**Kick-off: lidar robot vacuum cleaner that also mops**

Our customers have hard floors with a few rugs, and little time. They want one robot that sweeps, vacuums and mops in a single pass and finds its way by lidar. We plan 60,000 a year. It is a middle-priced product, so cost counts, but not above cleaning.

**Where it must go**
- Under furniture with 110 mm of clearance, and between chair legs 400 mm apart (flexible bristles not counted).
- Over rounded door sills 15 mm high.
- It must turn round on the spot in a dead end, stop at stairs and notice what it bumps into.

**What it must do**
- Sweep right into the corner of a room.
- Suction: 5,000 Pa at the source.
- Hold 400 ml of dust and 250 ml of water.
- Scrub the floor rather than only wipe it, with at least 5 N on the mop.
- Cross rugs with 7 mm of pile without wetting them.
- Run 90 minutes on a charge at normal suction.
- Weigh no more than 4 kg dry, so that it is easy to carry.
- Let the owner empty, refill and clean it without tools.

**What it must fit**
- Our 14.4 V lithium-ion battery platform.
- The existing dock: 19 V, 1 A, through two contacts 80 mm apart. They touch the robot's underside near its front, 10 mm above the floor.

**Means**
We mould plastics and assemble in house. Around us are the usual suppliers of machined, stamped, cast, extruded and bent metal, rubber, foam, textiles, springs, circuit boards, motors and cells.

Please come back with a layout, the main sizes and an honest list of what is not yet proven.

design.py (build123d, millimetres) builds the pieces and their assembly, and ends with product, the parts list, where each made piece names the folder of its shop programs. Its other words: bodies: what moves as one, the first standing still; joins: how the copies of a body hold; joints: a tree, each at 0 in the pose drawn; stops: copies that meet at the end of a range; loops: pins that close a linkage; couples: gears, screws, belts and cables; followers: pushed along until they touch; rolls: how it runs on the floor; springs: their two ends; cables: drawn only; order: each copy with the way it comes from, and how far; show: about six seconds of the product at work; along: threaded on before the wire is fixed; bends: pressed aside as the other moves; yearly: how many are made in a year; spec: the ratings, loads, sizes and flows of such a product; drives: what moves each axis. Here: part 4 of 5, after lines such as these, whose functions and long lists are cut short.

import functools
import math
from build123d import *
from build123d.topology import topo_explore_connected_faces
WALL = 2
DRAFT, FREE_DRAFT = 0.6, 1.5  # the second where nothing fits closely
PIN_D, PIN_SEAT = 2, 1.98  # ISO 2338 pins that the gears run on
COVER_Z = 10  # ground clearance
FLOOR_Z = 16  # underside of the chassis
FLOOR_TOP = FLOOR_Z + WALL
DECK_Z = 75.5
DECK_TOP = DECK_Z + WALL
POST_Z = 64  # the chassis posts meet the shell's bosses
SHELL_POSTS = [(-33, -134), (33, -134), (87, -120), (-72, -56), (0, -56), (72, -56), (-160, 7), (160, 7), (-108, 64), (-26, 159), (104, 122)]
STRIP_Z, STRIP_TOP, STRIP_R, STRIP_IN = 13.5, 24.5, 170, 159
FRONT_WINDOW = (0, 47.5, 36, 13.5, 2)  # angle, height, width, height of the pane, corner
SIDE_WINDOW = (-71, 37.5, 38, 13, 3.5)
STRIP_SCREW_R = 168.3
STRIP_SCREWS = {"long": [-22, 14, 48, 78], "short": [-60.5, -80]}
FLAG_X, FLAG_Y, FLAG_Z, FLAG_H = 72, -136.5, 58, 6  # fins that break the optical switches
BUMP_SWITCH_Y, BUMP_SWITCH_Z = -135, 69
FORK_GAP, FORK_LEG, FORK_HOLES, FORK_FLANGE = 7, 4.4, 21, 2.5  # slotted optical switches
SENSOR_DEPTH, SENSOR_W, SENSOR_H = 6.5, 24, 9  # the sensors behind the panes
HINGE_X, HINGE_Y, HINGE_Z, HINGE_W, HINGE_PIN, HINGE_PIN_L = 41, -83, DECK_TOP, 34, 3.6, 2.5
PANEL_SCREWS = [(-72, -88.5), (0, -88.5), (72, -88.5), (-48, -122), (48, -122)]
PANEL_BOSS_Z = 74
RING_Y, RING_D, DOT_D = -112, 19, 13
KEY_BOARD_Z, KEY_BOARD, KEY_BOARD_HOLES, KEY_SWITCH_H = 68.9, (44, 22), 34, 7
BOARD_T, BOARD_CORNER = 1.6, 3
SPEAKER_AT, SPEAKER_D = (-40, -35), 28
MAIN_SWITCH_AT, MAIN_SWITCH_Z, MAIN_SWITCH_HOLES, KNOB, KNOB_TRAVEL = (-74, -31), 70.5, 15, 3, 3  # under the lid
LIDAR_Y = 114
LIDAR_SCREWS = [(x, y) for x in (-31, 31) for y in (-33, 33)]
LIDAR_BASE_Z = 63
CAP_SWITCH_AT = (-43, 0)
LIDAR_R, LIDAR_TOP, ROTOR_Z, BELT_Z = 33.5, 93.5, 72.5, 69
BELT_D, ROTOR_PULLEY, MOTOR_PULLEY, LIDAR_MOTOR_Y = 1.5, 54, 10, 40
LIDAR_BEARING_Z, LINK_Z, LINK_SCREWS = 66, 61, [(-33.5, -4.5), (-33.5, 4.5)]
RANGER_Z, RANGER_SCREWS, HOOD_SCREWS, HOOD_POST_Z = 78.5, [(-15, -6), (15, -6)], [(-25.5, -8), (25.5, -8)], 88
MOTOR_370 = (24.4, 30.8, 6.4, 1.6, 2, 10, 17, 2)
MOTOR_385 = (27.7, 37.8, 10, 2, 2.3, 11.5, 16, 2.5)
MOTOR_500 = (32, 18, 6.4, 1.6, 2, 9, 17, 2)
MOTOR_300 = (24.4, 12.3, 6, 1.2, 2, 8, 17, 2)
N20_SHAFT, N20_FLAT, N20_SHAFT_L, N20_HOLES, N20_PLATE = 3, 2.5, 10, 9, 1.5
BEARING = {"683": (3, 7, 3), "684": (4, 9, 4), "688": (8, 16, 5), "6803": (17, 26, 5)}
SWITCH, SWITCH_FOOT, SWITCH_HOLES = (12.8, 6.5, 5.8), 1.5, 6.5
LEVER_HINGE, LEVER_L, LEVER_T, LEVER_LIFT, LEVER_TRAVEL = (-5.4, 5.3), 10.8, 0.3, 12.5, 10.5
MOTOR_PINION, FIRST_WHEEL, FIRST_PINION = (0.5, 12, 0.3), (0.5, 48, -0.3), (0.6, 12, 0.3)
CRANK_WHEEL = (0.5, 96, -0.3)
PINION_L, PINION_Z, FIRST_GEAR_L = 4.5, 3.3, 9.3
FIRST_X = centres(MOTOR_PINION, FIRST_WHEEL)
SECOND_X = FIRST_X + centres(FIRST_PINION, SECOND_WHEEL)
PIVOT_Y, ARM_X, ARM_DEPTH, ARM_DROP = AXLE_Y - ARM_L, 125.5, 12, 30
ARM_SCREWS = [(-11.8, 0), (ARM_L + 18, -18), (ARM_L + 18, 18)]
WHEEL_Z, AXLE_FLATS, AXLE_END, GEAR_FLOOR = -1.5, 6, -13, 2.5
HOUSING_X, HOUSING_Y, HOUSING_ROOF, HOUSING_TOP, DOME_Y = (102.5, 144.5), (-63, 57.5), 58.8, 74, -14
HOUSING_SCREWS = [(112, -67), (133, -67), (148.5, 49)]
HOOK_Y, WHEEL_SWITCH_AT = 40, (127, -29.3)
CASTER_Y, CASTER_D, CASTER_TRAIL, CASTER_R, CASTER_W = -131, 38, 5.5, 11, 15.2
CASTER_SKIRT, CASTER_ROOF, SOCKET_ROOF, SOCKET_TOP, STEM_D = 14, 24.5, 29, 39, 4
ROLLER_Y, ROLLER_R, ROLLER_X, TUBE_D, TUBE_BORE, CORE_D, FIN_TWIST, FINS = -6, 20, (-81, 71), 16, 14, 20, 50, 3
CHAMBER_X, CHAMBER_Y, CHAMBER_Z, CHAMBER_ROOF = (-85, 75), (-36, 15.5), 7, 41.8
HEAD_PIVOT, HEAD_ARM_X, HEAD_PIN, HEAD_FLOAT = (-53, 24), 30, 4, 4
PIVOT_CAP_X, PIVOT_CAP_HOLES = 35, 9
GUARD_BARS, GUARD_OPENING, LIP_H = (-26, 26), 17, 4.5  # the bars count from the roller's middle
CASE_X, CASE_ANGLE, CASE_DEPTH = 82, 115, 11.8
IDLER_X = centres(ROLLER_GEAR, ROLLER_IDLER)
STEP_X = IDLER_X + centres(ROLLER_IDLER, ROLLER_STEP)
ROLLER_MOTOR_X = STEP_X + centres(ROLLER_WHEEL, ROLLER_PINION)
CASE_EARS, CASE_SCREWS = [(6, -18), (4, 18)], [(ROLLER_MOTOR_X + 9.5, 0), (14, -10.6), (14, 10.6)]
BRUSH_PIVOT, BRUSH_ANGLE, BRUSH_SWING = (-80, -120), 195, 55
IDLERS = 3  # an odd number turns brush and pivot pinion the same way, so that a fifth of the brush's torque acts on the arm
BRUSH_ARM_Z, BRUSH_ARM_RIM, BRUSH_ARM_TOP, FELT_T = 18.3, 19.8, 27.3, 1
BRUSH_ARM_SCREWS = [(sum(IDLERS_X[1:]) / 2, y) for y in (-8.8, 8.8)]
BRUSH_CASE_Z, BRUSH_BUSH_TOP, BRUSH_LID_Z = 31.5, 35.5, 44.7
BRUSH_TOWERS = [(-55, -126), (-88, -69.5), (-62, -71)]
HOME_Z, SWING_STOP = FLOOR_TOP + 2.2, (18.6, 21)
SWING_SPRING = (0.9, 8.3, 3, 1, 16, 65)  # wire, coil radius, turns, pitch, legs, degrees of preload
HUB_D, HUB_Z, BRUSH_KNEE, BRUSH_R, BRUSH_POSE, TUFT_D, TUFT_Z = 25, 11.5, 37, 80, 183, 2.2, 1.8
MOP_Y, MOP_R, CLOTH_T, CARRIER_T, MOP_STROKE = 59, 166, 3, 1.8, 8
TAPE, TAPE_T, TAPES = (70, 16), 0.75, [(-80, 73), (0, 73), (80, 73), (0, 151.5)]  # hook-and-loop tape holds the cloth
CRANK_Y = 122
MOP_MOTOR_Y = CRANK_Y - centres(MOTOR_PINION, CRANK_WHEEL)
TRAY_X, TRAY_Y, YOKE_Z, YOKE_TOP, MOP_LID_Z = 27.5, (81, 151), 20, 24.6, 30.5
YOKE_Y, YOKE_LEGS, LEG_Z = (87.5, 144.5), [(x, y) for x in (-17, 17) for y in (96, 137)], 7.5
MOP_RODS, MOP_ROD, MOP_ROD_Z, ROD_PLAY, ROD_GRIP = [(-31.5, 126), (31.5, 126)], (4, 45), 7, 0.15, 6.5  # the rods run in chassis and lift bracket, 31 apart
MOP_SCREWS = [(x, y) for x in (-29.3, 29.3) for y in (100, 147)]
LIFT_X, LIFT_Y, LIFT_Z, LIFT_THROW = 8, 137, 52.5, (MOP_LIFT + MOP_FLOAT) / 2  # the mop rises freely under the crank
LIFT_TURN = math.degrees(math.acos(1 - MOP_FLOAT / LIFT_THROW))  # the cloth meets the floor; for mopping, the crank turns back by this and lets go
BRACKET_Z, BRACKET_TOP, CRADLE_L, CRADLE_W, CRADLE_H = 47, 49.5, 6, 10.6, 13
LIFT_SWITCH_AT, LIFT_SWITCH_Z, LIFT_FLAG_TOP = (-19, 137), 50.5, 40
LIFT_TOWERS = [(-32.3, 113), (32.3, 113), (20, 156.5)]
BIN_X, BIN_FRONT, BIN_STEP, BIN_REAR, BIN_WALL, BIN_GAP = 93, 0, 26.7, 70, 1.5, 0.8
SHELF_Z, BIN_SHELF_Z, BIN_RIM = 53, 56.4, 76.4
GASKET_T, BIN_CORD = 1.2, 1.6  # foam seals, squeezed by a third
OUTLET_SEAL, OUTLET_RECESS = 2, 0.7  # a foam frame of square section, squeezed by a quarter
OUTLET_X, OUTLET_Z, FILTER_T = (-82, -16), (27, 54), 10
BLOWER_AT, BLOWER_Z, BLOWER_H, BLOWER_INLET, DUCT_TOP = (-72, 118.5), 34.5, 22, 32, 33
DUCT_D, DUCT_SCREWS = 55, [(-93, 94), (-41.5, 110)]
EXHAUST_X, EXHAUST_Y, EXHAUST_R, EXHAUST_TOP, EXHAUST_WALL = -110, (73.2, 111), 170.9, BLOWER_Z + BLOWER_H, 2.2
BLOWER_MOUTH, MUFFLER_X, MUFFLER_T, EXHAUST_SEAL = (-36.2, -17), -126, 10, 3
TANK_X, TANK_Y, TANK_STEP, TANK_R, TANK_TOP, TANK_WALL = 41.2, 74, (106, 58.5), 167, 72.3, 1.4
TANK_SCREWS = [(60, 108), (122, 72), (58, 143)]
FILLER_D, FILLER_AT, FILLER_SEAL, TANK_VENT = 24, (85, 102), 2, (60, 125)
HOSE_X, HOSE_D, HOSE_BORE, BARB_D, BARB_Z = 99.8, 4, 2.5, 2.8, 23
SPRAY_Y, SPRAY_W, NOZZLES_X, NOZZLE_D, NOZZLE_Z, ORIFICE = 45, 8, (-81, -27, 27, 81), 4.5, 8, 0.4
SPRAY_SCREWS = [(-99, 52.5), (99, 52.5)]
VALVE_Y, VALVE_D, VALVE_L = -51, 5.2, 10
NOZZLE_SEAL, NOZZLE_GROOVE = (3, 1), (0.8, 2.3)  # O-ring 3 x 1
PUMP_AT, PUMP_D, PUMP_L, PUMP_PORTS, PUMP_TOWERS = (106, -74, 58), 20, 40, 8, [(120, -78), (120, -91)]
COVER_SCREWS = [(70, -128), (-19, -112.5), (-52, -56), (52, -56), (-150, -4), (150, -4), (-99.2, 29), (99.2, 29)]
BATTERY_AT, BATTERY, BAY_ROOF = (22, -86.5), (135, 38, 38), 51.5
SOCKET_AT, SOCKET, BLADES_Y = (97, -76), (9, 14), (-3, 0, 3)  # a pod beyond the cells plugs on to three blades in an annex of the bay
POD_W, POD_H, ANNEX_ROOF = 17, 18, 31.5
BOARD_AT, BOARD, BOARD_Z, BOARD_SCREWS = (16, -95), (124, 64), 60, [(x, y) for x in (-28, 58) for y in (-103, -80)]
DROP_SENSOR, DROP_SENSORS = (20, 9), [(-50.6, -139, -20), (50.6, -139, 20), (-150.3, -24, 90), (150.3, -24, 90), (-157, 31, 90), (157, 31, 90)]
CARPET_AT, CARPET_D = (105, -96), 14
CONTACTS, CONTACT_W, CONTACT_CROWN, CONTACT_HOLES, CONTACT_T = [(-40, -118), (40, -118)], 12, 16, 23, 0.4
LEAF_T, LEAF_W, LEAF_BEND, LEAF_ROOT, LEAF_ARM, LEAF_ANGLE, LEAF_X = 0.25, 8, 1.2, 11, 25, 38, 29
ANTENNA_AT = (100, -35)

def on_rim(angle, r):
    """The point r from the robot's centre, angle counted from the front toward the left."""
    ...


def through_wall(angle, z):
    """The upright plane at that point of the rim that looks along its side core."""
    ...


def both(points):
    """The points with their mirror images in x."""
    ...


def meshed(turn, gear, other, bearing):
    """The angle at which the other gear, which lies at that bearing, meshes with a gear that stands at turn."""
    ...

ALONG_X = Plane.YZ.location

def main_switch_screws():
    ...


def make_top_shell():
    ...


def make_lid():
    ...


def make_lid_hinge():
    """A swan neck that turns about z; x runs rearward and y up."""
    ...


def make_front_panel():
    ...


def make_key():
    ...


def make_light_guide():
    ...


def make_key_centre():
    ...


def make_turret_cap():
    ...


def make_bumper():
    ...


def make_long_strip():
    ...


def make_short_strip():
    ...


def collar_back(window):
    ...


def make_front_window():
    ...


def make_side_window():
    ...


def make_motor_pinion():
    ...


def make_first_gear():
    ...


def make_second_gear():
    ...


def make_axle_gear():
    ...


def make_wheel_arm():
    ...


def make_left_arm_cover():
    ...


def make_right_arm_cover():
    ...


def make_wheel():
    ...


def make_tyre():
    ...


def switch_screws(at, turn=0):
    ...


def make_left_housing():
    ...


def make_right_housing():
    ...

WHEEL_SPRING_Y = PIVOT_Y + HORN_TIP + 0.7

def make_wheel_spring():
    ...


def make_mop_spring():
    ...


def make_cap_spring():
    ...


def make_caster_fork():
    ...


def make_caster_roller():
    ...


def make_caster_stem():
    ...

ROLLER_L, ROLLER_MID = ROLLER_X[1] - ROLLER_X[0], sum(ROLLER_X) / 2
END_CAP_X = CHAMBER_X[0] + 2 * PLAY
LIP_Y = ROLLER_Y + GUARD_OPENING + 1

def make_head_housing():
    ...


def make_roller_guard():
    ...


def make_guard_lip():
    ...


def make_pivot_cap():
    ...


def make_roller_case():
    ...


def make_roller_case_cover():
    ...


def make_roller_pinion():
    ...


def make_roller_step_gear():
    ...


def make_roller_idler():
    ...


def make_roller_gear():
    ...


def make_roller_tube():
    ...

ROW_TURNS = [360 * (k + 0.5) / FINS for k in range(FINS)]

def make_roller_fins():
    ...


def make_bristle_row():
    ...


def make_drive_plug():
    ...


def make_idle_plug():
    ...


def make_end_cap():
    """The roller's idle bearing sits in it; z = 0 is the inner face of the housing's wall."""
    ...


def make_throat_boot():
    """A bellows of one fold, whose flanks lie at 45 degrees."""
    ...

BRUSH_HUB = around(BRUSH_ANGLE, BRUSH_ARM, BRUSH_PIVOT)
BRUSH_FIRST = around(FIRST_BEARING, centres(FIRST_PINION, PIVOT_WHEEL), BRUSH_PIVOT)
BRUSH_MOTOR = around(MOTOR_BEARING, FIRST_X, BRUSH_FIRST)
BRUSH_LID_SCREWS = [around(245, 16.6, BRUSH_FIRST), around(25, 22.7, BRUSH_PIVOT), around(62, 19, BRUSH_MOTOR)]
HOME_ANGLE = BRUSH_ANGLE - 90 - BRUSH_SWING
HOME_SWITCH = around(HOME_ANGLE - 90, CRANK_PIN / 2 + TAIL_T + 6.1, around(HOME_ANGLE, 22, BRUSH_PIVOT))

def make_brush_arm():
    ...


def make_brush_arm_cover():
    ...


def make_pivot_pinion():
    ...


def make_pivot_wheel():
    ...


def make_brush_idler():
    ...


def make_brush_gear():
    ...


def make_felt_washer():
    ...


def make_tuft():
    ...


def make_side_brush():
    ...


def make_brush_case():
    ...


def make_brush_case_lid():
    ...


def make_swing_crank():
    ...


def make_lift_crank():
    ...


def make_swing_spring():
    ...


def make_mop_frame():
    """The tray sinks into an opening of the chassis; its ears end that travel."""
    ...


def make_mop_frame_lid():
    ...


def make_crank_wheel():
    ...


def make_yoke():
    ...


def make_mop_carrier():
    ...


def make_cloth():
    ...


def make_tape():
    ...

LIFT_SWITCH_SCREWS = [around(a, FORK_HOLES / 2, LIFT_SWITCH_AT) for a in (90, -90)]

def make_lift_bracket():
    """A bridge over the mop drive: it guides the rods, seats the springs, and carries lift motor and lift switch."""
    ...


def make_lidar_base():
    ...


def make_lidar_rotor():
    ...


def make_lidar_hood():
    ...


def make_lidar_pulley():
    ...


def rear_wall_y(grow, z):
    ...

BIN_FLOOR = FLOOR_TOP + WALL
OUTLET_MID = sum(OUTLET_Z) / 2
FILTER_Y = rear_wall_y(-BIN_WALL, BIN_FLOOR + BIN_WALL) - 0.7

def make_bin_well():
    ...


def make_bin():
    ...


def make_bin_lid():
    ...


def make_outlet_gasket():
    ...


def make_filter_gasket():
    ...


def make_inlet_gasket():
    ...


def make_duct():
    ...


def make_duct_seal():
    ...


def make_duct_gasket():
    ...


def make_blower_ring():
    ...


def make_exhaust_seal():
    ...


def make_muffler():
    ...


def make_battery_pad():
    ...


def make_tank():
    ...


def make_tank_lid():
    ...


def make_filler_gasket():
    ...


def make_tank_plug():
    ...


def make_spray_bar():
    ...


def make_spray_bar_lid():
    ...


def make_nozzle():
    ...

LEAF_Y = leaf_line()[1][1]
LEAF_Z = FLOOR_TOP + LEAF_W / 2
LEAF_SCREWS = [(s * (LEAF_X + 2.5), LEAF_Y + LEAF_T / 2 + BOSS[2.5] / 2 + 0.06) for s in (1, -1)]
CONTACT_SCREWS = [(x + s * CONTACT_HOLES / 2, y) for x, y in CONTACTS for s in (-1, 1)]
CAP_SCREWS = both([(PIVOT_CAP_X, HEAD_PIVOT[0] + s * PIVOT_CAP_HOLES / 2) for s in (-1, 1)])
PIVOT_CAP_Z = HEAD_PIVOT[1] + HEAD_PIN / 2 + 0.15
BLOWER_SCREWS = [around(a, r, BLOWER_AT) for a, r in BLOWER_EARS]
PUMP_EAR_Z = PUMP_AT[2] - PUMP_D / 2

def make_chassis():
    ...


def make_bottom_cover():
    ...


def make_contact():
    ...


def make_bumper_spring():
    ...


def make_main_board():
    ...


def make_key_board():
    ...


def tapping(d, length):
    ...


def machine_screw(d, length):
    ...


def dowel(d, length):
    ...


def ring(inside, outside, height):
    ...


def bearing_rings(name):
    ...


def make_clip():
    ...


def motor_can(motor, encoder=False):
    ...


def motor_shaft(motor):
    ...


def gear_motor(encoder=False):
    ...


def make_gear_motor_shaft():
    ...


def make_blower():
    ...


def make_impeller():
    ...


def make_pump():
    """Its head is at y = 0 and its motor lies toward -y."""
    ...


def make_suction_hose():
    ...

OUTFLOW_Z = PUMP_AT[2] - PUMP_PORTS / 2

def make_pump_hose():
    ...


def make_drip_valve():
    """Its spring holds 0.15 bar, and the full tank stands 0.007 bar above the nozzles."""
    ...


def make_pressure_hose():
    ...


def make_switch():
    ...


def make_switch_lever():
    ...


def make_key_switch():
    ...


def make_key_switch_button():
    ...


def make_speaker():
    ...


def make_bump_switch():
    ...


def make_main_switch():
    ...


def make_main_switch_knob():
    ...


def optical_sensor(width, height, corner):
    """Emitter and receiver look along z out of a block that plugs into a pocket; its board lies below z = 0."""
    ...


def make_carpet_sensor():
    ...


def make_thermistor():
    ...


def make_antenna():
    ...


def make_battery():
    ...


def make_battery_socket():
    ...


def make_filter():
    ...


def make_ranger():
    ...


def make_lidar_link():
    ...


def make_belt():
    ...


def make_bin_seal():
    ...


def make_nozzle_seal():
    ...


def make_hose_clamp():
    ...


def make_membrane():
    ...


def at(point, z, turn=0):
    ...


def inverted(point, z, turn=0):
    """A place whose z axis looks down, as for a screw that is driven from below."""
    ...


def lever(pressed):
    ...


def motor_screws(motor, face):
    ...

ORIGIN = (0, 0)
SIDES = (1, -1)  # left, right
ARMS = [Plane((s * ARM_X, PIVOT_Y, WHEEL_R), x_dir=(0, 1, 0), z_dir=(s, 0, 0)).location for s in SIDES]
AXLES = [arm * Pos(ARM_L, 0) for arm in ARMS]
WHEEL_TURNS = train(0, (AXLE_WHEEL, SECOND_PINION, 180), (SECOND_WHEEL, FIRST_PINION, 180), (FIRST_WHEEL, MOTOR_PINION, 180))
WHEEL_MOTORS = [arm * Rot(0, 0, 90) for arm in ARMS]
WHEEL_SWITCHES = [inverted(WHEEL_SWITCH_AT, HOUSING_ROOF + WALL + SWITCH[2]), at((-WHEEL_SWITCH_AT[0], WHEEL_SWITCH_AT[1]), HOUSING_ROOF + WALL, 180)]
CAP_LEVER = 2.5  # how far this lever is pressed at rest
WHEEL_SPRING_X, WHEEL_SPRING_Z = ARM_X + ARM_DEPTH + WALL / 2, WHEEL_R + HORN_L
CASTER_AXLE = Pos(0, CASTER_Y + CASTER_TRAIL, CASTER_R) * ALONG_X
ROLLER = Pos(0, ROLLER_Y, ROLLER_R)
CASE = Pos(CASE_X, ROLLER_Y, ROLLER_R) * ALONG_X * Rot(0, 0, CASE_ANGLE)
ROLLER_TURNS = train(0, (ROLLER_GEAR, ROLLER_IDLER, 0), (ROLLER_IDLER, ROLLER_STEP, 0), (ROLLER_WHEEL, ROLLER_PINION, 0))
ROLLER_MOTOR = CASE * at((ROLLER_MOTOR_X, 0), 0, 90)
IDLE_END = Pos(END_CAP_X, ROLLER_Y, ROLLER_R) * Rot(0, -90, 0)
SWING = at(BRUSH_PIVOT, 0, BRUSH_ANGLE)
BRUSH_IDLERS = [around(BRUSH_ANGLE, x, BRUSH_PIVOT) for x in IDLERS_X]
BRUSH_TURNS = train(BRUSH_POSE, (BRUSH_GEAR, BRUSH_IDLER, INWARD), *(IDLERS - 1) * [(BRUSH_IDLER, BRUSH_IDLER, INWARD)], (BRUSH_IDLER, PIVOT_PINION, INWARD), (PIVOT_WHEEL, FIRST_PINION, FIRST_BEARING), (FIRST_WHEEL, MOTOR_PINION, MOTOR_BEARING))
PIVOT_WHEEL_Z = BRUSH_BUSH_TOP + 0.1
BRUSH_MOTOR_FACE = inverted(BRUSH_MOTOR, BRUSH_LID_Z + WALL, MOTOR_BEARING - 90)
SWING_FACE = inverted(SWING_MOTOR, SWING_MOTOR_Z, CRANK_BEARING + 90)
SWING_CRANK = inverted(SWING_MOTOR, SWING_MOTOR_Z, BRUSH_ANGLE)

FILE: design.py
SWING_COIL = SWING * Pos(0, 0, BRUSH_ARM_TOP + SWING_SPRING[0] / 2)
HOME = at(HOME_SWITCH, HOME_Z, HOME_ANGLE)

CRANK_AT, ECCENTRIC = (0, CRANK_Y), (MOP_STROKE / 2, CRANK_Y)
ECCENTRIC_Z, CRANK_TOP = YOKE_TOP - 0.1 - BEARING["684"][2], MOP_LID_Z + 1 + BEARING["688"][2]
MOP_MOTOR = inverted((0, MOP_MOTOR_Y), MOP_LID_Z + WALL)
LIFT_FACE = Plane((LIFT_X, LIFT_Y, LIFT_Z), x_dir=(0, 0, -1), z_dir=(-1, 0, 0)).location
LIFT_CRANK = LIFT_FACE * Rot(0, 0, LIFT_TURN)
LIFT_SWITCH = at(LIFT_SWITCH_AT, LIFT_SWITCH_Z + FORK_FLANGE, 90)
WASHER = (3.2, 9, 0.8)

LIDAR = Pos(0, LIDAR_Y)
LIDAR_MOTOR = LIDAR * at((0, LIDAR_MOTOR_Y), LIDAR_BASE_Z)
CAP_SWITCH = LIDAR * Pos(CAP_SWITCH_AT[0] - SWITCH[2] / 2, CAP_SWITCH_AT[1], LIDAR_BASE_Z + WALL + SWITCH_FOOT) * ALONG_X
CAP_SPRINGS = [LIDAR_SCREWS[0], LIDAR_SCREWS[3]]
KEY_SWITCH = Pos(0, RING_Y, KEY_BOARD_Z + BOARD_T)
MAIN_SWITCH = at(MAIN_SWITCH_AT, MAIN_SWITCH_Z)
HINGES = [Pos(s * HINGE_X, HINGE_Y, HINGE_Z) * ALONG_X for s in SIDES]
WINDOWS = [through_wall(*window[:2]).location for window in (FRONT_WINDOW, SIDE_WINDOW)]
LEAVES = [Pos(s * LEAF_X, LEAF_Y, LEAF_Z) * Rot(0, 90 - 90 * s, 0) for s in SIDES]
BUMP_SWITCHES = [(s * FLAG_X, BUMP_SWITCH_Y) for s in SIDES]
MICROSWITCH_SCREWS = [at((s * x, y), HOUSING_ROOF + WALL + SWITCH[2]) for s in SIDES for x, y in switch_screws(WHEEL_SWITCH_AT)] + [at(p, HOME_Z + SWITCH[2]) for p in switch_screws(HOME_SWITCH, HOME_ANGLE)]
HOSE_CLAMPS = [Pos(HOSE_X, TANK_Y - 4.5, BARB_Z) * Rot(90, 0, 90), *[Pos(HOSE_X, PUMP_AT[1] + 4.5, PUMP_AT[2] + s * PUMP_PORTS / 2) * Rot(90, 0, 180) for s in SIDES], at((HOSE_X, SPRAY_Y), FLOOR_TOP + 4, -90)]
HOSE_CLAMPS += [Pos(HOSE_X, VALVE_Y - s * (VALVE_L / 2 + 4.5), OUTFLOW_Z) * Rot(90, 0, -90) for s in SIDES]


def on_outlet(grow):
    """The place round the filter's window on a wall that is grown from the bin's."""
    return Pos(sum(OUTLET_X) / 2, rear_wall_y(grow, OUTLET_MID), OUTLET_MID) * Rot(-90 - DRAFT, 0, 0)


if __name__ == "__main__":
    screw_3x10, screw_3x8, screw_25x8, screw_2x10, screw_2x8, screw_2x6 = [tapping(*size) for size in ((3, 10), (3, 8), (2.5, 8), (2, 10), (2, 8), (2, 6))]
    screw_m25, screw_m2, screw_m16 = machine_screw(2.5, 5), machine_screw(2, 4), machine_screw(1.6, 3)
    long_pin, short_pin, washer = dowel(PIN_D, 14), dowel(PIN_D, 8), ring(*WASHER)
    (inner_683, outer_683), (inner_684, outer_684), (inner_688, outer_688), (inner_6803, outer_6803) = [bearing_rings(name) for name in BEARING]
    motor_370, shaft_370, motor_500, shaft_500, n20_shaft = motor_can(MOTOR_370, True), motor_shaft(MOTOR_370), motor_can(MOTOR_500), motor_shaft(MOTOR_500), make_gear_motor_shaft()
    switch, switch_lever, bump_switch, drop_sensor, window_sensor = make_switch(), make_switch_lever(), make_bump_switch(), optical_sensor(*DROP_SENSOR, 1.5), optical_sensor(SENSOR_W, SENSOR_H, 1)
    pinion, first_gear, second_gear, axle_gear, brush_idler = make_motor_pinion(), make_first_gear(), make_second_gear(), make_axle_gear(), make_brush_idler()
    wheel_arm, wheel, tyre, hinge, pivot_cap, bristles, tuft = make_wheel_arm(), make_wheel(), make_tyre(), make_lid_hinge(), make_pivot_cap(), make_bristle_row(), make_tuft()
    wheel_spring, mop_spring, cap_spring, leaf, contact, nozzle, tape = make_wheel_spring(), make_mop_spring(), make_cap_spring(), make_bumper_spring(), make_contact(), make_nozzle(), make_tape()
    nozzle_seal, hose_clamp, mop_rod = make_nozzle_seal(), make_hose_clamp(), dowel(*MOP_ROD)

    assembly = Compound(children=[
        Location() * make_chassis(),  # Chassis-1
        Location() * make_bottom_cover(),  # Bottom cover-1
        *[inverted(p, FLOOR_Z - WALL) * screw_25x8 for p in COVER_SCREWS],  # Cover screw
        at(BATTERY_AT, COVER_Z + WALL) * make_battery(),  # Battery-1
        at(BATTERY_AT, BAY_ROOF - 2) * make_battery_pad(),  # Battery pad-1
        at(SOCKET_AT, ANNEX_ROOF) * make_battery_socket(),  # Battery socket-1
        *[at(p, COVER_Z) * contact for p in CONTACTS],  # Contact
        *[inverted(p, FLOOR_Z - CONTACT_T) * screw_2x6 for p in CONTACT_SCREWS],  # Contact screw
        *[inverted(p, FLOOR_TOP, p[2]) * drop_sensor for p in DROP_SENSORS],  # Drop sensor
        at(CARPET_AT, FLOOR_TOP) * make_carpet_sensor(),  # Carpet sensor-1
        at(BOARD_AT, BOARD_Z) * make_main_board(),  # Main board-1
        *[at(p, BOARD_Z + BOARD_T) * screw_25x8 for p in BOARD_SCREWS],  # Board screw

        Location() * make_top_shell(),  # Top shell-1
        *[inverted(p, POST_Z - WALL) * screw_3x10 for p in SHELL_POSTS],  # Shell screw
        Location() * make_lid(),  # Lid-1
        *[place * hinge for place in HINGES],  # Lid hinge
        Location() * make_front_panel(),  # Front panel-1
        *[inverted(p, PANEL_BOSS_Z - 1.5) * screw_2x6 for p in PANEL_SCREWS],  # Panel screw
        Location() * make_key(),  # Key-1
        Pos(0, RING_Y) * make_light_guide(),  # Light guide-1
        Pos(0, RING_Y) * make_key_centre(),  # Key centre-1
        Pos(0, RING_Y, KEY_BOARD_Z) * make_key_board(),  # Key board-1
        KEY_SWITCH * make_key_switch(),  # Key switch-1
        KEY_SWITCH * make_key_switch_button(),  # Key switch button-1
        *[inverted(p, KEY_BOARD_Z) * screw_2x6 for p in both([(KEY_BOARD_HOLES / 2, RING_Y)])],  # Key board screw
        at(SPEAKER_AT, DECK_Z) * make_speaker(),  # Speaker-1
        inverted(ANTENNA_AT, DECK_Z) * make_antenna(),  # Antenna-1
        MAIN_SWITCH * make_main_switch(),  # Main switch-1
        MAIN_SWITCH * make_main_switch_knob(),  # Main switch knob-1
        *[inverted(p, MAIN_SWITCH_Z - 0.5) * screw_2x6 for p in main_switch_screws()],  # Main switch screw

        Location() * make_bumper(),  # Bumper-1
        Location() * make_long_strip(),  # Long strip-1
        Location() * make_short_strip(),  # Short strip-1
        *[inverted(on_rim(a, STRIP_SCREW_R), STRIP_TOP - 1.5) * screw_2x6 for a in STRIP_SCREWS["long"] + STRIP_SCREWS["short"]],  # Strip screw
        WINDOWS[0] * make_front_window(),  # Front window-1
        WINDOWS[1] * make_side_window(),  # Side window-1
        WINDOWS[0] * Pos(0, 0, collar_back(FRONT_WINDOW)) * window_sensor,  # Front sensor-1
        WINDOWS[1] * Pos(0, 0, collar_back(SIDE_WINDOW)) * window_sensor,  # Wall sensor-1
        *[place * leaf for place in LEAVES],  # Bumper spring
        *[at(p, FLOOR_TOP + LEAF_W + WASHER[2]) * screw_25x8 for p in LEAF_SCREWS],  # Spring screw
        *[at(p, BUMP_SWITCH_Z) * bump_switch for p in BUMP_SWITCHES],  # Bumper switch
        *[inverted((x + s * FORK_HOLES / 2, y), BUMP_SWITCH_Z - FORK_FLANGE) * screw_2x8 for x, y in BUMP_SWITCHES for s in SIDES],  # Switch screw

        Location() * make_left_housing(),  # Left housing-1
        Location() * make_right_housing(),  # Right housing-1
        *[inverted((s * x, y), FLOOR_Z) * screw_3x8 for s in SIDES for x, y in HOUSING_SCREWS],  # Housing screw
        *[arm * wheel_arm for arm in ARMS],  # Wheel arm
        ARMS[0] * Pos(0, 0, ARM_DEPTH) * make_left_arm_cover(),  # Left arm cover-1
        ARMS[1] * Pos(0, 0, ARM_DEPTH) * make_right_arm_cover(),  # Right arm cover-1
        *[arm * at(p, ARM_DEPTH + WALL) * screw_2x8 for arm in ARMS for p in ARM_SCREWS],  # Arm screw
        *[arm * Pos(x, 0) * long_pin for arm in ARMS for x in (FIRST_X, SECOND_X)],  # Arm pin
        *[face * motor_370 for face in WHEEL_MOTORS],  # Wheel motor
        *[face * shaft_370 for face in WHEEL_MOTORS],  # Wheel motor shaft
        *[place * screw_m2 for face in WHEEL_MOTORS for place in motor_screws(MOTOR_370, face)],  # Wheel motor screw
        *[place * pinion for place in [arm * at(ORIGIN, PINION_Z, WHEEL_TURNS[3]) for arm in ARMS] + [inverted(BRUSH_MOTOR, BRUSH_LID_Z + WALL - PINION_Z, BRUSH_TURNS[-1]), MOP_MOTOR * at(ORIGIN, PINION_Z, -meshed(0, CRANK_WHEEL, MOTOR_PINION, -90))]],  # Motor pinion
        *[place * first_gear for place in [arm * at((FIRST_X, 0), GEAR_FLOOR, WHEEL_TURNS[2]) for arm in ARMS] + [inverted(BRUSH_FIRST, BRUSH_LID_Z - 0.2, BRUSH_TURNS[-2])]],  # First gear
        *[arm * at((SECOND_X, 0), GEAR_FLOOR, WHEEL_TURNS[1]) * second_gear for arm in ARMS],  # Second gear
        *[axle * axle_gear for axle in AXLES],  # Axle gear
        *[axle * inverted(ORIGIN, 0) * inner_688 for axle in AXLES],  # Axle bearing inner ring
        *[axle * inverted(ORIGIN, 0) * outer_688 for axle in AXLES],  # Axle bearing outer ring
        *[axle * wheel for axle in AXLES],  # Wheel
        *[axle * tyre for axle in AXLES],  # Tyre
        *[axle * inverted(ORIGIN, AXLE_END - WALL) * screw_3x10 for axle in AXLES],  # Wheel screw
        *[Pos(s * WHEEL_SPRING_X, WHEEL_SPRING_Y, WHEEL_SPRING_Z) * Rot(-90, 0, 0) * wheel_spring for s in SIDES],  # Wheel spring
        *[place * switch for place in (*WHEEL_SWITCHES, HOME, CAP_SWITCH)],  # Microswitch
        *[place * lever(pressed) * switch_lever for place, pressed in zip((*WHEEL_SWITCHES, HOME, CAP_SWITCH), (0, 0, 0, CAP_LEVER))],  # Microswitch lever
        *[place * screw_2x10 for place in MICROSWITCH_SCREWS],  # Microswitch screw

        Pos(0, CASTER_Y) * make_caster_fork(),  # Caster fork-1
        Pos(0, CASTER_Y) * make_caster_stem(),  # Caster stem-1
        Pos(0, CASTER_Y, SOCKET_TOP + 0.22) * make_clip(),  # Caster clip-1
        CASTER_AXLE * make_caster_roller(),  # Caster roller-1
        CASTER_AXLE * Pos(0, 0, -11) * dowel(3, 22),  # Caster axle-1

        Location() * make_head_housing(),  # Head housing-1
        Location() * make_roller_guard(),  # Roller guard-1
        Pos(sum(CHAMBER_X) / 2, LIP_Y, CHAMBER_Z - WALL - LIP_H / 2) * Rot(90, 0, 0) * make_guard_lip(),  # Guard lip-1
        Location() * make_throat_boot(),  # Throat boot-1
        *[at(p, PIVOT_CAP_Z) * pivot_cap for p in both([(PIVOT_CAP_X, HEAD_PIVOT[0])])],  # Pivot cap
        *[at(p, PIVOT_CAP_Z + 1.8) * screw_2x8 for p in CAP_SCREWS],  # Pivot cap screw
        CASE * make_roller_case(),  # Roller case-1
        *[CASE * at(p, WALL) * screw_25x8 for p in CASE_EARS],  # Roller case screw
        CASE * Pos(0, 0, CASE_DEPTH) * make_roller_case_cover(),  # Roller case cover-1
        *[CASE * at(p, CASE_DEPTH + 1.8) * screw_2x8 for p in CASE_SCREWS],  # Roller cover screw
        CASE * Pos(IDLER_X, 0, -0.9) * short_pin,  # Roller idler pin-1
        CASE * Pos(STEP_X, 0) * long_pin,  # Roller step pin-1
        ROLLER_MOTOR * motor_can(MOTOR_385),  # Roller motor-1
        ROLLER_MOTOR * motor_shaft(MOTOR_385),  # Roller motor shaft-1
        *[place * screw_m25 for place in motor_screws(MOTOR_385, ROLLER_MOTOR)],  # Roller motor screw
        CASE * at((ROLLER_MOTOR_X, 0), 6.8, ROLLER_TURNS[3]) * make_roller_pinion(),  # Roller pinion-1
        CASE * at((STEP_X, 0), GEAR_FLOOR, ROLLER_TURNS[2]) * make_roller_step_gear(),  # Roller step gear-1
        CASE * at((IDLER_X, 0), GEAR_FLOOR, ROLLER_TURNS[1]) * make_roller_idler(),  # Roller idler-1
        CASE * make_roller_gear(),  # Roller gear-1
        ROLLER * Pos(ROLLER_MID, 0) * make_roller_tube(),  # Roller tube-1
        ROLLER * Pos(ROLLER_MID, 0) * make_roller_fins(),  # Roller fins-1
        *[ROLLER * Pos(ROLLER_MID, 0) * Rot(turn, 0, 0) * bristles for turn in ROW_TURNS],  # Bristle row
        CASE * Pos(0, 0, ROLLER_X[1] - CASE_X) * make_drive_plug(),  # Drive plug-1
        IDLE_END * Pos(0, 0, END_CAP_X - ROLLER_X[0]) * make_idle_plug(),  # Idle plug-1
        IDLE_END * inner_683,  # Roller bearing inner ring-1
        IDLE_END * outer_683,  # Roller bearing outer ring-1
        IDLE_END * make_end_cap(),  # End cap-1

        Location() * make_brush_case(),  # Brush case-1
        *[at(p, BRUSH_CASE_Z + WALL) * screw_25x8 for p in BRUSH_TOWERS],  # Brush case screw
        Location() * make_brush_case_lid(),  # Brush case lid-1
        *[at(p, BRUSH_LID_Z + WALL) * screw_2x8 for p in BRUSH_LID_SCREWS],  # Brush lid screw
        at(BRUSH_FIRST, BRUSH_CASE_Z + 1) * long_pin,  # Brush case pin-1
        BRUSH_MOTOR_FACE * motor_500,  # Brush motor-1
        BRUSH_MOTOR_FACE * shaft_500,  # Brush motor shaft-1
        *[place * screw_m2 for place in motor_screws(MOTOR_500, BRUSH_MOTOR_FACE)],  # Brush motor screw
        at(BRUSH_PIVOT, PIVOT_WHEEL_Z, BRUSH_TURNS[-3]) * make_pivot_wheel(),  # Pivot wheel-1
        at(BRUSH_PIVOT, PIVOT_WHEEL_Z + 3.5) * screw_2x8,  # Pivot screw-1
        at(BRUSH_PIVOT, 0, BRUSH_TURNS[-3]) * make_pivot_pinion(),  # Pivot pinion-1
        SWING * make_brush_arm(),  # Brush arm-1
        SWING * make_brush_arm_cover(),  # Brush arm cover-1
        *[SWING * inverted(p, BRUSH_ARM_Z) * screw_2x6 for p in BRUSH_ARM_SCREWS],  # Brush arm screw
        *[at(p, BRUSH_ARM_Z) * short_pin for p in BRUSH_IDLERS],  # Brush idler pin
        inverted(BRUSH_HUB, BRUSH_ARM_TOP - 1) * dowel(PIN_D, 4),  # Brush gear pin-1
        *[at(p, 0, turn) * brush_idler for p, turn in zip(BRUSH_IDLERS, BRUSH_TURNS[IDLERS:0:-1])],  # Brush idler
        at(BRUSH_HUB, 0, BRUSH_POSE) * make_brush_gear(),  # Brush gear-1
        inverted(BRUSH_HUB, BRUSH_ARM_Z) * make_felt_washer(),  # Felt washer-1
        at(BRUSH_HUB, 0, BRUSH_POSE) * make_side_brush(),  # Side brush-1
        *[at(BRUSH_HUB, 0, BRUSH_POSE + 120 * k) * tuft for k in range(3)],  # Tuft
        inverted(BRUSH_HUB, HUB_Z + 1.6) * screw_2x6,  # Brush screw-1
        SWING_COIL * make_swing_spring(),  # Swing spring-1
        SWING_FACE * gear_motor(),  # Swing motor-1
        SWING_CRANK * n20_shaft,  # Swing motor shaft-1
        *[SWING_FACE * at(p, N20_PLATE) * screw_m16 for p in both([(N20_HOLES / 2, 0)])],  # Swing motor screw
        SWING_CRANK * make_swing_crank(),  # Swing crank-1

        Location() * make_mop_frame(),  # Mop frame-1
        Location() * make_mop_frame_lid(),  # Mop frame lid-1
        *[at(p, MOP_LID_Z + WALL) * screw_2x8 for p in MOP_SCREWS],  # Mop lid screw
        MOP_MOTOR * motor_500,  # Mop motor-1
        MOP_MOTOR * shaft_500,  # Mop motor shaft-1
        *[place * screw_m2 for place in motor_screws(MOTOR_500, MOP_MOTOR)],  # Mop motor screw
        at(CRANK_AT, 0) * make_crank_wheel(),  # Crank wheel-1
        at(CRANK_AT, MOP_LID_Z + 1) * inner_688,  # Crank bearing inner ring-1
        at(CRANK_AT, MOP_LID_Z + 1) * outer_688,  # Crank bearing outer ring-1
        *[place * washer for place in [at(CRANK_AT, CRANK_TOP)] + [at(p, FLOOR_TOP + LEAF_W) for p in LEAF_SCREWS]],  # Washer
        at(CRANK_AT, CRANK_TOP + WASHER[2]) * screw_3x8,  # Crank screw-1
        at(ECCENTRIC, ECCENTRIC_Z) * inner_684,  # Eccentric bearing inner ring-1
        at(ECCENTRIC, ECCENTRIC_Z) * outer_684,  # Eccentric bearing outer ring-1
        Location() * make_yoke(),  # Yoke-1
        Location() * make_mop_carrier(),  # Mop carrier-1
        *[inverted(p, LEG_Z - 1.8) * screw_25x8 for p in YOKE_LEGS],  # Carrier screw
        Location() * make_cloth(),  # Cloth-1
        *[at(p, CLOTH_T + TAPE_T) * tape for p in TAPES],  # Hook tape
        *[at(p, CLOTH_T) * tape for p in TAPES],  # Loop tape
        *[at(p, MOP_LID_Z) * mop_spring for p in MOP_RODS],  # Mop spring
        *[at(p, MOP_ROD_Z) * mop_rod for p in MOP_RODS],  # Mop rod
        Location() * make_lift_bracket(),  # Lift bracket-1
        *[at(p, BRACKET_TOP) * screw_25x8 for p in LIFT_TOWERS],  # Bracket screw
        LIFT_SWITCH * bump_switch,  # Lift switch-1
        *[at(p, LIFT_SWITCH_Z + FORK_FLANGE) * screw_2x8 for p in LIFT_SWITCH_SCREWS],  # Lift switch screw
        LIFT_FACE * gear_motor(True),  # Lift motor-1
        LIFT_CRANK * n20_shaft,  # Lift motor shaft-1
        *[LIFT_FACE * at(p, N20_PLATE) * screw_m16 for p in both([(N20_HOLES / 2, 0)])],  # Lift motor screw
        LIFT_CRANK * make_lift_crank(),  # Lift crank-1

        LIDAR * make_turret_cap(),  # Turret cap-1
        *[LIDAR * at(p, LIDAR_BASE_Z + WALL) * cap_spring for p in CAP_SPRINGS],  # Cap spring
        LIDAR * make_lidar_base(),  # Lidar base-1
        *[LIDAR * inverted(p, LIDAR_BASE_Z) * screw_25x8 for p in LIDAR_SCREWS],  # Lidar screw
        LIDAR * Pos(0, 0, LIDAR_BEARING_Z) * inner_6803,  # Lidar bearing inner ring-1
        LIDAR * Pos(0, 0, LIDAR_BEARING_Z) * outer_6803,  # Lidar bearing outer ring-1
        LIDAR * make_lidar_rotor(),  # Lidar rotor-1
        LIDAR * Pos(0, 0, RANGER_Z) * make_ranger(),  # Ranging module-1
        *[LIDAR * at(p, RANGER_Z + 1.2) * screw_2x6 for p in RANGER_SCREWS],  # Ranger screw
        LIDAR * make_lidar_hood(),  # Lidar hood-1
        *[LIDAR * at(p, HOOD_POST_Z + 1.5) * screw_2x8 for p in HOOD_SCREWS],  # Hood screw
        LIDAR * Pos(0, 0, LINK_Z) * make_lidar_link(),  # Lidar link-1
        *[LIDAR * inverted(p, LINK_Z - 1.2) * screw_2x6 for p in LINK_SCREWS],  # Link screw
        LIDAR * Pos(0, 0, LIDAR_BASE_Z + WALL) * ring(7, 12.8, 5.5),  # Lidar coil-1
        LIDAR_MOTOR * motor_can(MOTOR_300),  # Lidar motor-1
        LIDAR_MOTOR * motor_shaft(MOTOR_300),  # Lidar motor shaft-1
        *[place * screw_m2 for place in motor_screws(MOTOR_300, LIDAR_MOTOR)],  # Lidar motor screw
        LIDAR * Pos(0, LIDAR_MOTOR_Y) * make_lidar_pulley(),  # Lidar pulley-1
        LIDAR * Pos(0, 0, BELT_Z) * make_belt(),  # Belt-1

        Location() * make_bin_well(),  # Bin well-1
        Location() * make_bin(),  # Bin-1
        Location() * make_bin_lid(),  # Bin lid-1
        Pos(0, 0, (BIN_RIM + DECK_TOP) / 2) * make_bin_seal(),  # Bin seal-1
        Pos(sum(OUTLET_X) / 2, FILTER_Y, BIN_FLOOR + BIN_WALL) * Rot(-DRAFT, 0, 0) * make_filter(),  # Filter-1
        on_outlet(BIN_GAP + OUTLET_RECESS - OUTLET_SEAL) * make_outlet_gasket(),  # Outlet gasket-1
        on_outlet(-BIN_WALL - GASKET_T) * make_filter_gasket(),  # Filter gasket-1
        on_outlet(BIN_GAP + WALL) * make_duct_gasket(),  # Duct gasket-1
        Pos(0, 0, FLOOR_TOP) * make_duct_seal(),  # Duct seal-1
        Pos(0, 0, SHELF_Z + WALL) * make_inlet_gasket(),  # Inlet gasket-1
        Location() * make_duct(),  # Duct-1
        *[inverted(p, FLOOR_Z) * screw_25x8 for p in DUCT_SCREWS],  # Duct screw
        at(BLOWER_AT, DUCT_TOP) * make_blower_ring(),  # Blower ring-1
        at(BLOWER_AT, BLOWER_Z) * make_blower(),  # Blower-1
        at(BLOWER_AT, BLOWER_Z) * make_impeller(),  # Impeller-1
        *[at(p, BLOWER_Z + WALL) * screw_25x8 for p in BLOWER_SCREWS],  # Blower screw

        Pos(MUFFLER_X, sum(EXHAUST_Y) / 2, (FLOOR_TOP + EXHAUST_TOP) / 2) * ALONG_X * make_muffler(),  # Muffler-1
        Pos(0, 0, EXHAUST_TOP) * make_exhaust_seal(),  # Exhaust seal-1

        Location() * make_tank(),  # Tank-1
        Location() * make_tank_lid(),  # Tank lid-1
        at(FILLER_AT, DECK_TOP) * make_tank_plug(),  # Tank plug-1
        Pos(0, 0, TANK_TOP + 1.8) * make_filler_gasket(),  # Filler gasket-1
        at(TANK_VENT, TANK_TOP + 1.8) * make_membrane(),  # Vent membrane-1
        *[inverted(p, FLOOR_Z) * screw_25x8 for p in TANK_SCREWS],  # Tank screw
        Pos(PUMP_AT) * make_pump(),  # Pump-1
        *[at(p, PUMP_EAR_Z + WALL) * screw_25x8 for p in PUMP_TOWERS],  # Pump screw
        Pos(HOSE_X, 0) * make_suction_hose(),  # Suction hose-1
        Pos(HOSE_X, 0) * make_pump_hose(),  # Pump hose-1
        Pos(HOSE_X, VALVE_Y, OUTFLOW_Z) * make_drip_valve(),  # Drip valve-1
        Pos(HOSE_X, 0) * make_pressure_hose(),  # Pressure hose-1
        *[place * hose_clamp for place in HOSE_CLAMPS],  # Hose clamp
        Location() * make_spray_bar(),  # Spray bar-1
        Location() * make_spray_bar_lid(),  # Spray bar lid-1
        *[inverted(p, FLOOR_Z - 1.2) * screw_2x6 for p in SPRAY_SCREWS],  # Spray bar screw
        *[Pos(x, SPRAY_Y, NOZZLE_Z) * nozzle for x in NOZZLES_X],  # Nozzle
        *[Pos(x, SPRAY_Y, NOZZLE_Z + sum(NOZZLE_GROOVE) / 2) * nozzle_seal for x in NOZZLES_X],  # Nozzle seal
        Pos(-HOSE_X, SPRAY_Y, FLOOR_Z) * make_thermistor(),  # Thermistor-1
    ])


# The product


def copies(name, count, first=1):
    return [f"{name}-{k}" for k in range(first, first + count)]


def one(*names):
    return [f"{name}-1" for name in names]


def made(material, finish, *names, **more):
    return {name: {"folder": name.lower().replace(" ", "_"), "material": material, "finish": finish, **more} for name in names}


def standard(size, *names):
    return {name: {"bought": size} for name in names}


def bought(name, what, material, finish, grams, **more):
    return {name: {"bought": what, "material": material, "finish": finish, "grams": grams, **more}}


def motor_unit(name, what, grams, pitch, thread, depth=3):
    threads = [{"male": False, "d": thread, "pitch": {1.6: 0.35, 2: 0.4, 2.5: 0.45}[thread], "from": [x, 0, 0], "to": [x, 0, -depth]} for x in (-pitch / 2, pitch / 2)]
    return bought(name, what, "steel", "zinc steel", grams, threads=threads) | bought(f"{name} shaft", what, "steel", "steel", 1.5 if thread < 2 else 0.3)


def rings(name, k=1):
    return [f"{name} bearing inner ring-{k}", f"{name} bearing outer ring-{k}"]


def point(place, x=0, y=0, z=0):
    return [round(v, 3) for v in (place * Pos(x, y, z)).position]


def joint(name, on, origin, axis, limits=None, kind="hinge", **more):
    """The joint has the name of the body that it moves."""
    return {"name": name, "type": kind, "on": on, "moves": name, "at": list(origin), "axis": list(axis), **({"range": limits} if limits else {}), **more}


def lever_joint(name, place, pressed):
    axis = Vector(point(place)) - Vector(point(place, z=1))
    return joint(name, "chassis", point(place, *LEVER_HINGE, SWITCH[2] / 2), axis, [-pressed, LEVER_TRAVEL - pressed])


def mesh(follower, driver, between, gears):
    return {"follows": follower, "drive": driver, "ratio": -gears[1][1] / gears[0][1], "between": between}


def drive(name, motor, rated, peak, rpm):
    return {"joint": name, "by": motor, "rated": rated, "peak": peak, "speed": 6 * rpm, "brake": False}


def put(way, *names, travel=60, **more):
    return {"put": list(names), "from": list(way), "travel": travel, **more}


def group(name, first, *steps):
    return {"group": name, "steps": [{"put": first}, *steps]}


X, Y, Z = (1, 0, 0), (0, 1, 0), (0, 0, 1)
ABOVE, BELOW, LEFT, RIGHT, FRONT, REAR = Z, (0, 0, -1), X, (-1, 0, 0), (0, -1, 0), Y
HANDS = [("left", 1, 1), ("right", 2, -1)]  # name, copy, side
SWITCH_NAME, KEY_SWITCH_NAME = "lever microswitch 12.8 x 6.5 x 5.8, 1 A, 0.8 N", "tactile switch 6 x 6 x 7, surface mount, 1.6 N"
BLOWER_NAME = "brushless blower motor with impeller and driver, 14.4 V 40 W, 5000 Pa, 30000 rpm"
FORK_NAME, MAIN_SWITCH_NAME = "slotted optical switch with flanges, 7 mm gap, 3.3 V", "slide switch with flanges, 1 pole, 50 V 0.5 A, 3 mm travel"
TAPE_NAME = "low-profile hook-and-loop tape 16 x 70, hook side self-adhesive, loop side to sew"

PIECES = {
    **made("ABS", "white plastic", "Top shell", "Lid", "Front panel", "Key", "Key centre", "Turret cap", "Bumper", "Long strip", "Short strip", "Tank", "Tank lid"),
    **made("PC-ABS", "white plastic", "Lid hinge"),
    **made("PA6", "white plastic", "Brush arm", "Brush arm cover"),
    **made("PC-ABS", "dark grey plastic", "Chassis", "Bottom cover", "Head housing", "Roller guard", "Mop carrier", "Bin well", "Duct", "Wheel"),
    **made("ABS", "dark grey plastic", "Spray bar", "Spray bar lid"),
    **made("PA6-GF30", "black plastic", "Left housing", "Right housing", "Wheel arm", "Left arm cover", "Right arm cover", "Roller case", "Roller case cover"),
    **made("PA6-GF30", "black plastic", "Brush case", "Brush case lid", "Mop frame", "Mop frame lid", "Lift bracket", "Lidar base", "Lidar rotor", "Drive plug", "Idle plug", "End cap"),
    **made("ABS", "black plastic", "Lidar hood"),
    **made("PC", "clear", "Bin", "Bin lid"),
    **made("PC", "#58a6f0 plastic", "Light guide"),
    **made("PC", "#16222e plastic", "Front window", "Side window"),
    **made("acetal (POM)", "white plastic", "First gear", "Axle gear", "Roller step gear", "Roller gear", "Pivot pinion", "Brush gear", "Crank wheel", "Swing crank", "Lift crank", "Yoke", "Pivot cap"),
    **made("acetal (POM)", "white plastic", "Nozzle", "Caster roller", "Lidar pulley"),
    **made("PA6", "black plastic", "Motor pinion", "Second gear", "Roller pinion", "Roller idler", "Pivot wheel", "Brush idler", "Caster fork"),
    **made("TPE", "black rubber", "Tyre"),
    **made("TPE", "grey rubber", "Roller fins"),
    **made("TPU", "white plastic", "Side brush"),
    **made("silicone", "grey rubber", "Tank plug"),
    **made("rubber EPDM", "black rubber", "Guard lip", "Throat boot"),
    **made("foam", "black foam", "Outlet gasket", "Filter gasket", "Inlet gasket", "Duct gasket", "Duct seal", "Blower ring", "Muffler", "Exhaust seal", "Filler gasket", "Battery pad"),
    **made("felt", "white felt", "Felt washer"),
    **made("fabric", "light grey cloth", "Cloth"),
    **made("aluminium 6063-T6", "aluminium", "Roller tube"),
    **made("cold-heading steel C10C", "zinc steel", "Caster stem"),
    **made("brass C260", "nickel", "Contact"),
    **made("stainless spring steel 301", "stainless steel", "Bumper spring", flexible=True),
    **made("stainless steel 304", "stainless steel", "Wheel spring", "Mop spring", "Cap spring"),
    **made("stainless spring steel 301", "stainless steel", "Swing spring", flexible=True),
    **made("FR4", "green", "Main board", "Key board"),
    **standard("TAPPING 3x10", "Shell screw", "Wheel screw"),
    **standard("TAPPING 3x8", "Housing screw", "Crank screw"),
    **standard("TAPPING 2.5x8", "Cover screw", "Tank screw", "Duct screw", "Blower screw", "Pump screw", "Brush case screw", "Bracket screw", "Carrier screw", "Lidar screw", "Roller case screw", "Board screw", "Spring screw"),
    **standard("TAPPING 2x10", "Microswitch screw"),
    **standard("TAPPING 2x8", "Arm screw", "Roller cover screw", "Pivot cap screw", "Brush lid screw", "Pivot screw", "Mop lid screw", "Lift switch screw", "Switch screw", "Hood screw"),
    **standard("TAPPING 2x6", "Panel screw", "Strip screw", "Key board screw", "Contact screw", "Brush arm screw", "Brush screw", "Ranger screw", "Link screw", "Main switch screw", "Spray bar screw"),
    **standard("ISO7045 M2.5x5", "Roller motor screw"),
    **standard("ISO7045 M2x4", "Wheel motor screw", "Brush motor screw", "Mop motor screw", "Lidar motor screw"),
    **standard("ISO7045 M1.6x3", "Swing motor screw", "Lift motor screw"),
    **standard("ISO2338 2x14", "Arm pin", "Roller step pin", "Brush case pin"),
    **standard("ISO2338 2x8", "Roller idler pin", "Brush idler pin"),
    **standard("ISO2338 2x4", "Brush gear pin"),
    **standard("DIN6325 4x45", "Mop rod"),
    **standard("ORING 3x1", "Nozzle seal"),
    **standard("DIN6799 3.2", "Caster clip"),
    **{f"{name} bearing {side} ring": {"bought": f"BEARING {size}"} for name, size in (("Axle", 688), ("Crank", 688), ("Roller", 683), ("Eccentric", 684), ("Lidar", 6803)) for side in ("inner", "outer")},
    **bought("Washer", "large or penny washer ISO7093 M3, 9 x 0.8, zinc steel", "steel", "zinc steel", 0.35),
    **bought("Caster axle", "grooved pin ISO8740 3 x 22", "steel", "zinc steel", 1.2),
    **motor_unit("Wheel motor", "brushed DC motor 370, 14.4 V, 6000 rpm, 1.3 A stalled, knurled shaft, Hall encoder", 60, *MOTOR_370[6:]),
    **motor_unit("Roller motor", "brushed DC motor 385, 14.4 V 13 W, 9500 rpm, 3.6 A stalled, knurled shaft", 75, *MOTOR_385[6:]),
    **motor_unit("Brush motor", "flat brushed DC motor 500, 14.4 V, 8000 rpm, 1.2 A stalled, knurled shaft", 44, *MOTOR_500[6:]),
    **motor_unit("Mop motor", "flat brushed DC motor 500, 14.4 V, 8000 rpm, 1.2 A stalled, knurled shaft", 44, *MOTOR_500[6:]),
    **motor_unit("Lidar motor", "flat brushed DC motor 300, 5 V, 4200 rpm, 0.4 A stalled, knurled shaft", 21.6, *MOTOR_300[6:]),
    **motor_unit("Swing motor", "micro metal gear motor N20, 12 V, 30 rpm", 8.5, N20_HOLES, 1.6, N20_PLATE),
    **motor_unit("Lift motor", "micro metal gear motor N20, 12 V, 30 rpm, encoder", 10.5, N20_HOLES, 1.6, N20_PLATE),
    **bought("Blower", BLOWER_NAME, "PBT-GF30", "black plastic", 130),
    **bought("Impeller", BLOWER_NAME, "PBT-GF30", "black plastic", 12),
    **bought("Pump", "diaphragm water pump with check valves, 12 V 0.2 A, 100 ml/min", "ABS", "white plastic", 38),
    **bought("Suction hose", "silicone tube 2.5 x 4", "silicone", "clear", 1.5, tube=HOSE_D),
    **bought("Pump hose", "silicone tube 2.5 x 4", "silicone", "clear", 0.13, tube=HOSE_D),
    **bought("Drip valve", "spring-loaded check valve for water tube 2.5, opens at 0.15 bar", "pom", "white plastic", 0.4),
    **bought("Pressure hose", "silicone tube 2.5 x 4", "silicone", "clear", 1.1, tube=HOSE_D),
    **bought("Hose clamp", "spring wire hose clamp 4", "stainless steel 301", "stainless steel", 0.1),
    **bought("Vent membrane", "self-adhesive hydrophobic vent membrane 8, on polyester fleece", "polyester", "white", 0.02),
    **bought("Bin seal", "silicone foam cord 1.6, spliced to a ring", "silicone foam", "grey foam", 0.5),
    **bought("Battery socket", "blade battery connector, 3 poles, 10 A", "pa6", "black plastic", 1.5),
    **bought("Battery", "lithium-ion battery pack 14.4 V 5200 mAh, 4S2P 18650, with protection board and thermistor", "lithium-ion cells", "blue plastic", 400),
    **bought("Filter", "washable pleated filter 74 x 38 x 10", "polyester", "white", 8),
    **bought("Belt", "round drive belt 1.5 mm, endless, 180 long", "polyurethane rubber", "black rubber", 0.4),
    **bought("Bristle row", "nylon bristle strip on a woven backing", "nylon bristles", "white", 2),
    **bought("Hook tape", TAPE_NAME, "nylon fabric", "white cloth", 0.35),
    **bought("Loop tape", TAPE_NAME, "nylon fabric", "white cloth", 0.3),
    **bought("Tuft", "nylon bristle tuft", "nylon bristles", "white", 0.2),
    **bought("Microswitch", SWITCH_NAME, "pbt", "black plastic", 0.5),
    **bought("Microswitch lever", SWITCH_NAME, "stainless steel 301", "stainless steel", 0.1),
    **bought("Key switch", KEY_SWITCH_NAME, "pa6", "black plastic", 0.25),
    **bought("Key switch button", KEY_SWITCH_NAME, "pom", "grey plastic", 0.06),
    **bought("Speaker", "voice speaker 28 mm, 8 ohm, 1 W", "steel", "zinc steel", 5.5),
    **bought("Bumper switch", FORK_NAME, "PC", "black plastic", 1.2),
    **bought("Lift switch", FORK_NAME, "PC", "black plastic", 1.2),
    **bought("Main switch", MAIN_SWITCH_NAME, "steel", "zinc steel", 1),
    **bought("Main switch knob", MAIN_SWITCH_NAME, "pom", "black plastic", 0.15),
    **bought("Drop sensor", "infrared reflex sensor module, 3.3 V", "PC", "black plastic", 2),
    **bought("Front sensor", "infrared distance sensor and dock receiver module, 3.3 V", "PC", "black plastic", 3),
    **bought("Wall sensor", "infrared distance sensor module, 3.3 V", "PC", "black plastic", 3),
    **bought("Carpet sensor", "ultrasonic floor sensor module 300 kHz, 3.3 V", "aluminium", "aluminium", 3),
    **bought("Thermistor", "NTC probe 10 k, 4 x 8", "stainless steel 304", "stainless steel", 0.6),
    **bought("Antenna", "self-adhesive film antenna 2.4 GHz", "polyimide", "black plastic", 0.4),
    **bought("Ranging module", "laser triangulation ranging module, class 1, with pick-up coil", "PC", "black plastic", 16),
    **bought("Lidar link", "lidar link module 5 V, with coil driver, optical receiver and slotted sensor", "FR4", "green", 3),
    **bought("Lidar coil", "wireless power coil 13 x 5.5", "copper", "copper", 2.5),
}

BODIES = {
    "chassis": ["Chassis-1"],
    "lid": ["Lid-1", *copies("Lid hinge", 2)],
    "key": one("Key", "Light guide", "Key centre", "Key switch button"),
    "bumper": [*one("Bumper", "Long strip", "Short strip", "Front window", "Side window", "Front sensor", "Wall sensor"), *copies("Strip screw", 6)],
    "main switch": ["Main switch knob-1"],
    "turret cap": ["Turret cap-1"],
    "cap lever": ["Microswitch lever-4"],
    "lidar": [*one("Lidar rotor", "Lidar bearing outer ring", "Ranging module", "Lidar hood"), *copies("Ranger screw", 2), *copies("Hood screw", 2)],
    "lidar motor": one("Lidar motor shaft", "Lidar pulley"),
    "caster": one("Caster fork", "Caster stem", "Caster clip", "Caster axle"),
    "caster roller": ["Caster roller-1"],
    "head": [*one("Head housing", "Roller guard", "Guard lip", "Throat boot", "Roller case", "Roller case cover", "Roller idler pin", "Roller step pin", "Roller motor", "Roller bearing outer ring", "End cap"),
             *copies("Roller case screw", 2), *copies("Roller cover screw", 3), *copies("Roller motor screw", 2)],
    "roller": [*one("Roller tube", "Roller fins", "Drive plug", "Idle plug", "Roller bearing inner ring", "Roller gear"), *copies("Bristle row", FINS)],  # the gear turns with the roller by its square dog
    "roller idler": ["Roller idler-1"],
    "roller step gear": ["Roller step gear-1"],
    "roller motor": one("Roller motor shaft", "Roller pinion"),
    "brush arm": [*one("Brush arm", "Brush arm cover", "Brush gear pin", "Felt washer"), *copies("Brush arm screw", 2), *copies("Brush idler pin", IDLERS)],
    "side brush": [*one("Brush gear", "Side brush", "Brush screw"), *copies("Tuft", 3)],
    "inner idler": ["Brush idler-1"],
    "middle idler": ["Brush idler-2"],
    "outer idler": ["Brush idler-3"],
    "pivot gears": one("Pivot pinion", "Pivot wheel", "Pivot screw"),
    "brush first gear": ["First gear-3"],
    "brush motor": ["Brush motor shaft-1", "Motor pinion-3"],
    "swing crank": one("Swing motor shaft", "Swing crank"),
    "home lever": ["Microswitch lever-3"],
    "mop lift": [*one("Mop frame", "Mop frame lid", "Mop motor", "Crank bearing outer ring"), *copies("Mop lid screw", 4), *copies("Mop motor screw", 2), *copies("Mop rod", 2)],
    "mop stroke": [*one("Yoke", "Mop carrier", "Cloth"), *copies("Carrier screw", 4), *copies("Hook tape", len(TAPES)), *copies("Loop tape", len(TAPES))],
    "mop crank": one("Crank wheel", "Crank bearing inner ring", "Washer", "Crank screw", "Eccentric bearing inner ring"),
    "eccentric ring": ["Eccentric bearing outer ring-1"],
    "mop motor": ["Mop motor shaft-1", "Motor pinion-4"],
    "lift crank": one("Lift motor shaft", "Lift crank"),
    "impeller": ["Impeller-1"],
    "bin": one("Bin", "Bin lid", "Bin seal", "Filter", "Filter gasket"),
}

JOINS = [
    *[[hinge, "Lid-1", "weld"] for hinge in copies("Lid hinge", 2)],
    ["Light guide-1", "Key-1", "glue"], ["Key centre-1", "Light guide-1", "glue"], ["Key switch-1", "Key board-1", "solder"],
    ["Speaker-1", "Top shell-1", "glue"], ["Antenna-1", "Top shell-1", "glue"],
    ["Front window-1", "Bumper-1", "glue"], ["Side window-1", "Bumper-1", "glue"], ["Front sensor-1", "Front window-1", "glue"], ["Wall sensor-1", "Side window-1", "glue"],
    *[[part, "Chassis-1", "glue"] for part in [*copies("Drop sensor", 6), *one("Carpet sensor", "Battery socket", "Battery pad", "Muffler", "Exhaust seal", "Duct seal")]],
    ["Caster stem-1", "Caster fork-1", "press"], ["Caster axle-1", "Caster fork-1", "press"], ["Caster clip-1", "Caster stem-1", "snap"],
    ["Roller guard-1", "Head housing-1", "snap"], ["Guard lip-1", "Roller guard-1", "glue"], ["Throat boot-1", "Head housing-1", "glue"],
    ["Roller idler pin-1", "Roller case-1", "press"], ["Roller step pin-1", "Roller case-1", "press"], ["Roller pinion-1", "Roller motor shaft-1", "press"],
    ["Roller fins-1", "Roller tube-1", "overmould"], *[[row, "Roller tube-1", "glue"] for row in copies("Bristle row", FINS)],
    ["Drive plug-1", "Roller tube-1", "glue"], ["Idle plug-1", "Roller tube-1", "glue"], ["Roller bearing inner ring-1", "Idle plug-1", "glue"], ["Roller bearing outer ring-1", "End cap-1", "glue"],
    ["Brush case pin-1", "Brush case-1", "press"], ["Motor pinion-3", "Brush motor shaft-1", "press"], ["Swing crank-1", "Swing motor shaft-1", "press"],
    *[[pin, "Brush arm-1", "press"] for pin in [*copies("Brush idler pin", IDLERS), "Brush gear pin-1"]], ["Felt washer-1", "Brush arm cover-1", "glue"],
    *[["Side brush-1", tuft, "overmould"] for tuft in copies("Tuft", 3)],
    ["Motor pinion-4", "Mop motor shaft-1", "press"], ["Lift crank-1", "Lift motor shaft-1", "press"],
    ["Crank bearing outer ring-1", "Mop frame lid-1", "glue"], ["Crank bearing inner ring-1", "Crank wheel-1", "press"], ["Eccentric bearing inner ring-1", "Crank wheel-1", "press"],
    *[[rod, "Mop frame-1", "press"] for rod in copies("Mop rod", 2)],
    *[[tape, "Mop carrier-1", "glue"] for tape in copies("Hook tape", len(TAPES))], *[[tape, "Cloth-1", "sew"] for tape in copies("Loop tape", len(TAPES))],  # the cloth peels off for washing
    ["Lidar bearing inner ring-1", "Lidar base-1", "glue"], ["Lidar bearing outer ring-1", "Lidar rotor-1", "glue"], ["Lidar pulley-1", "Lidar motor shaft-1", "press"],
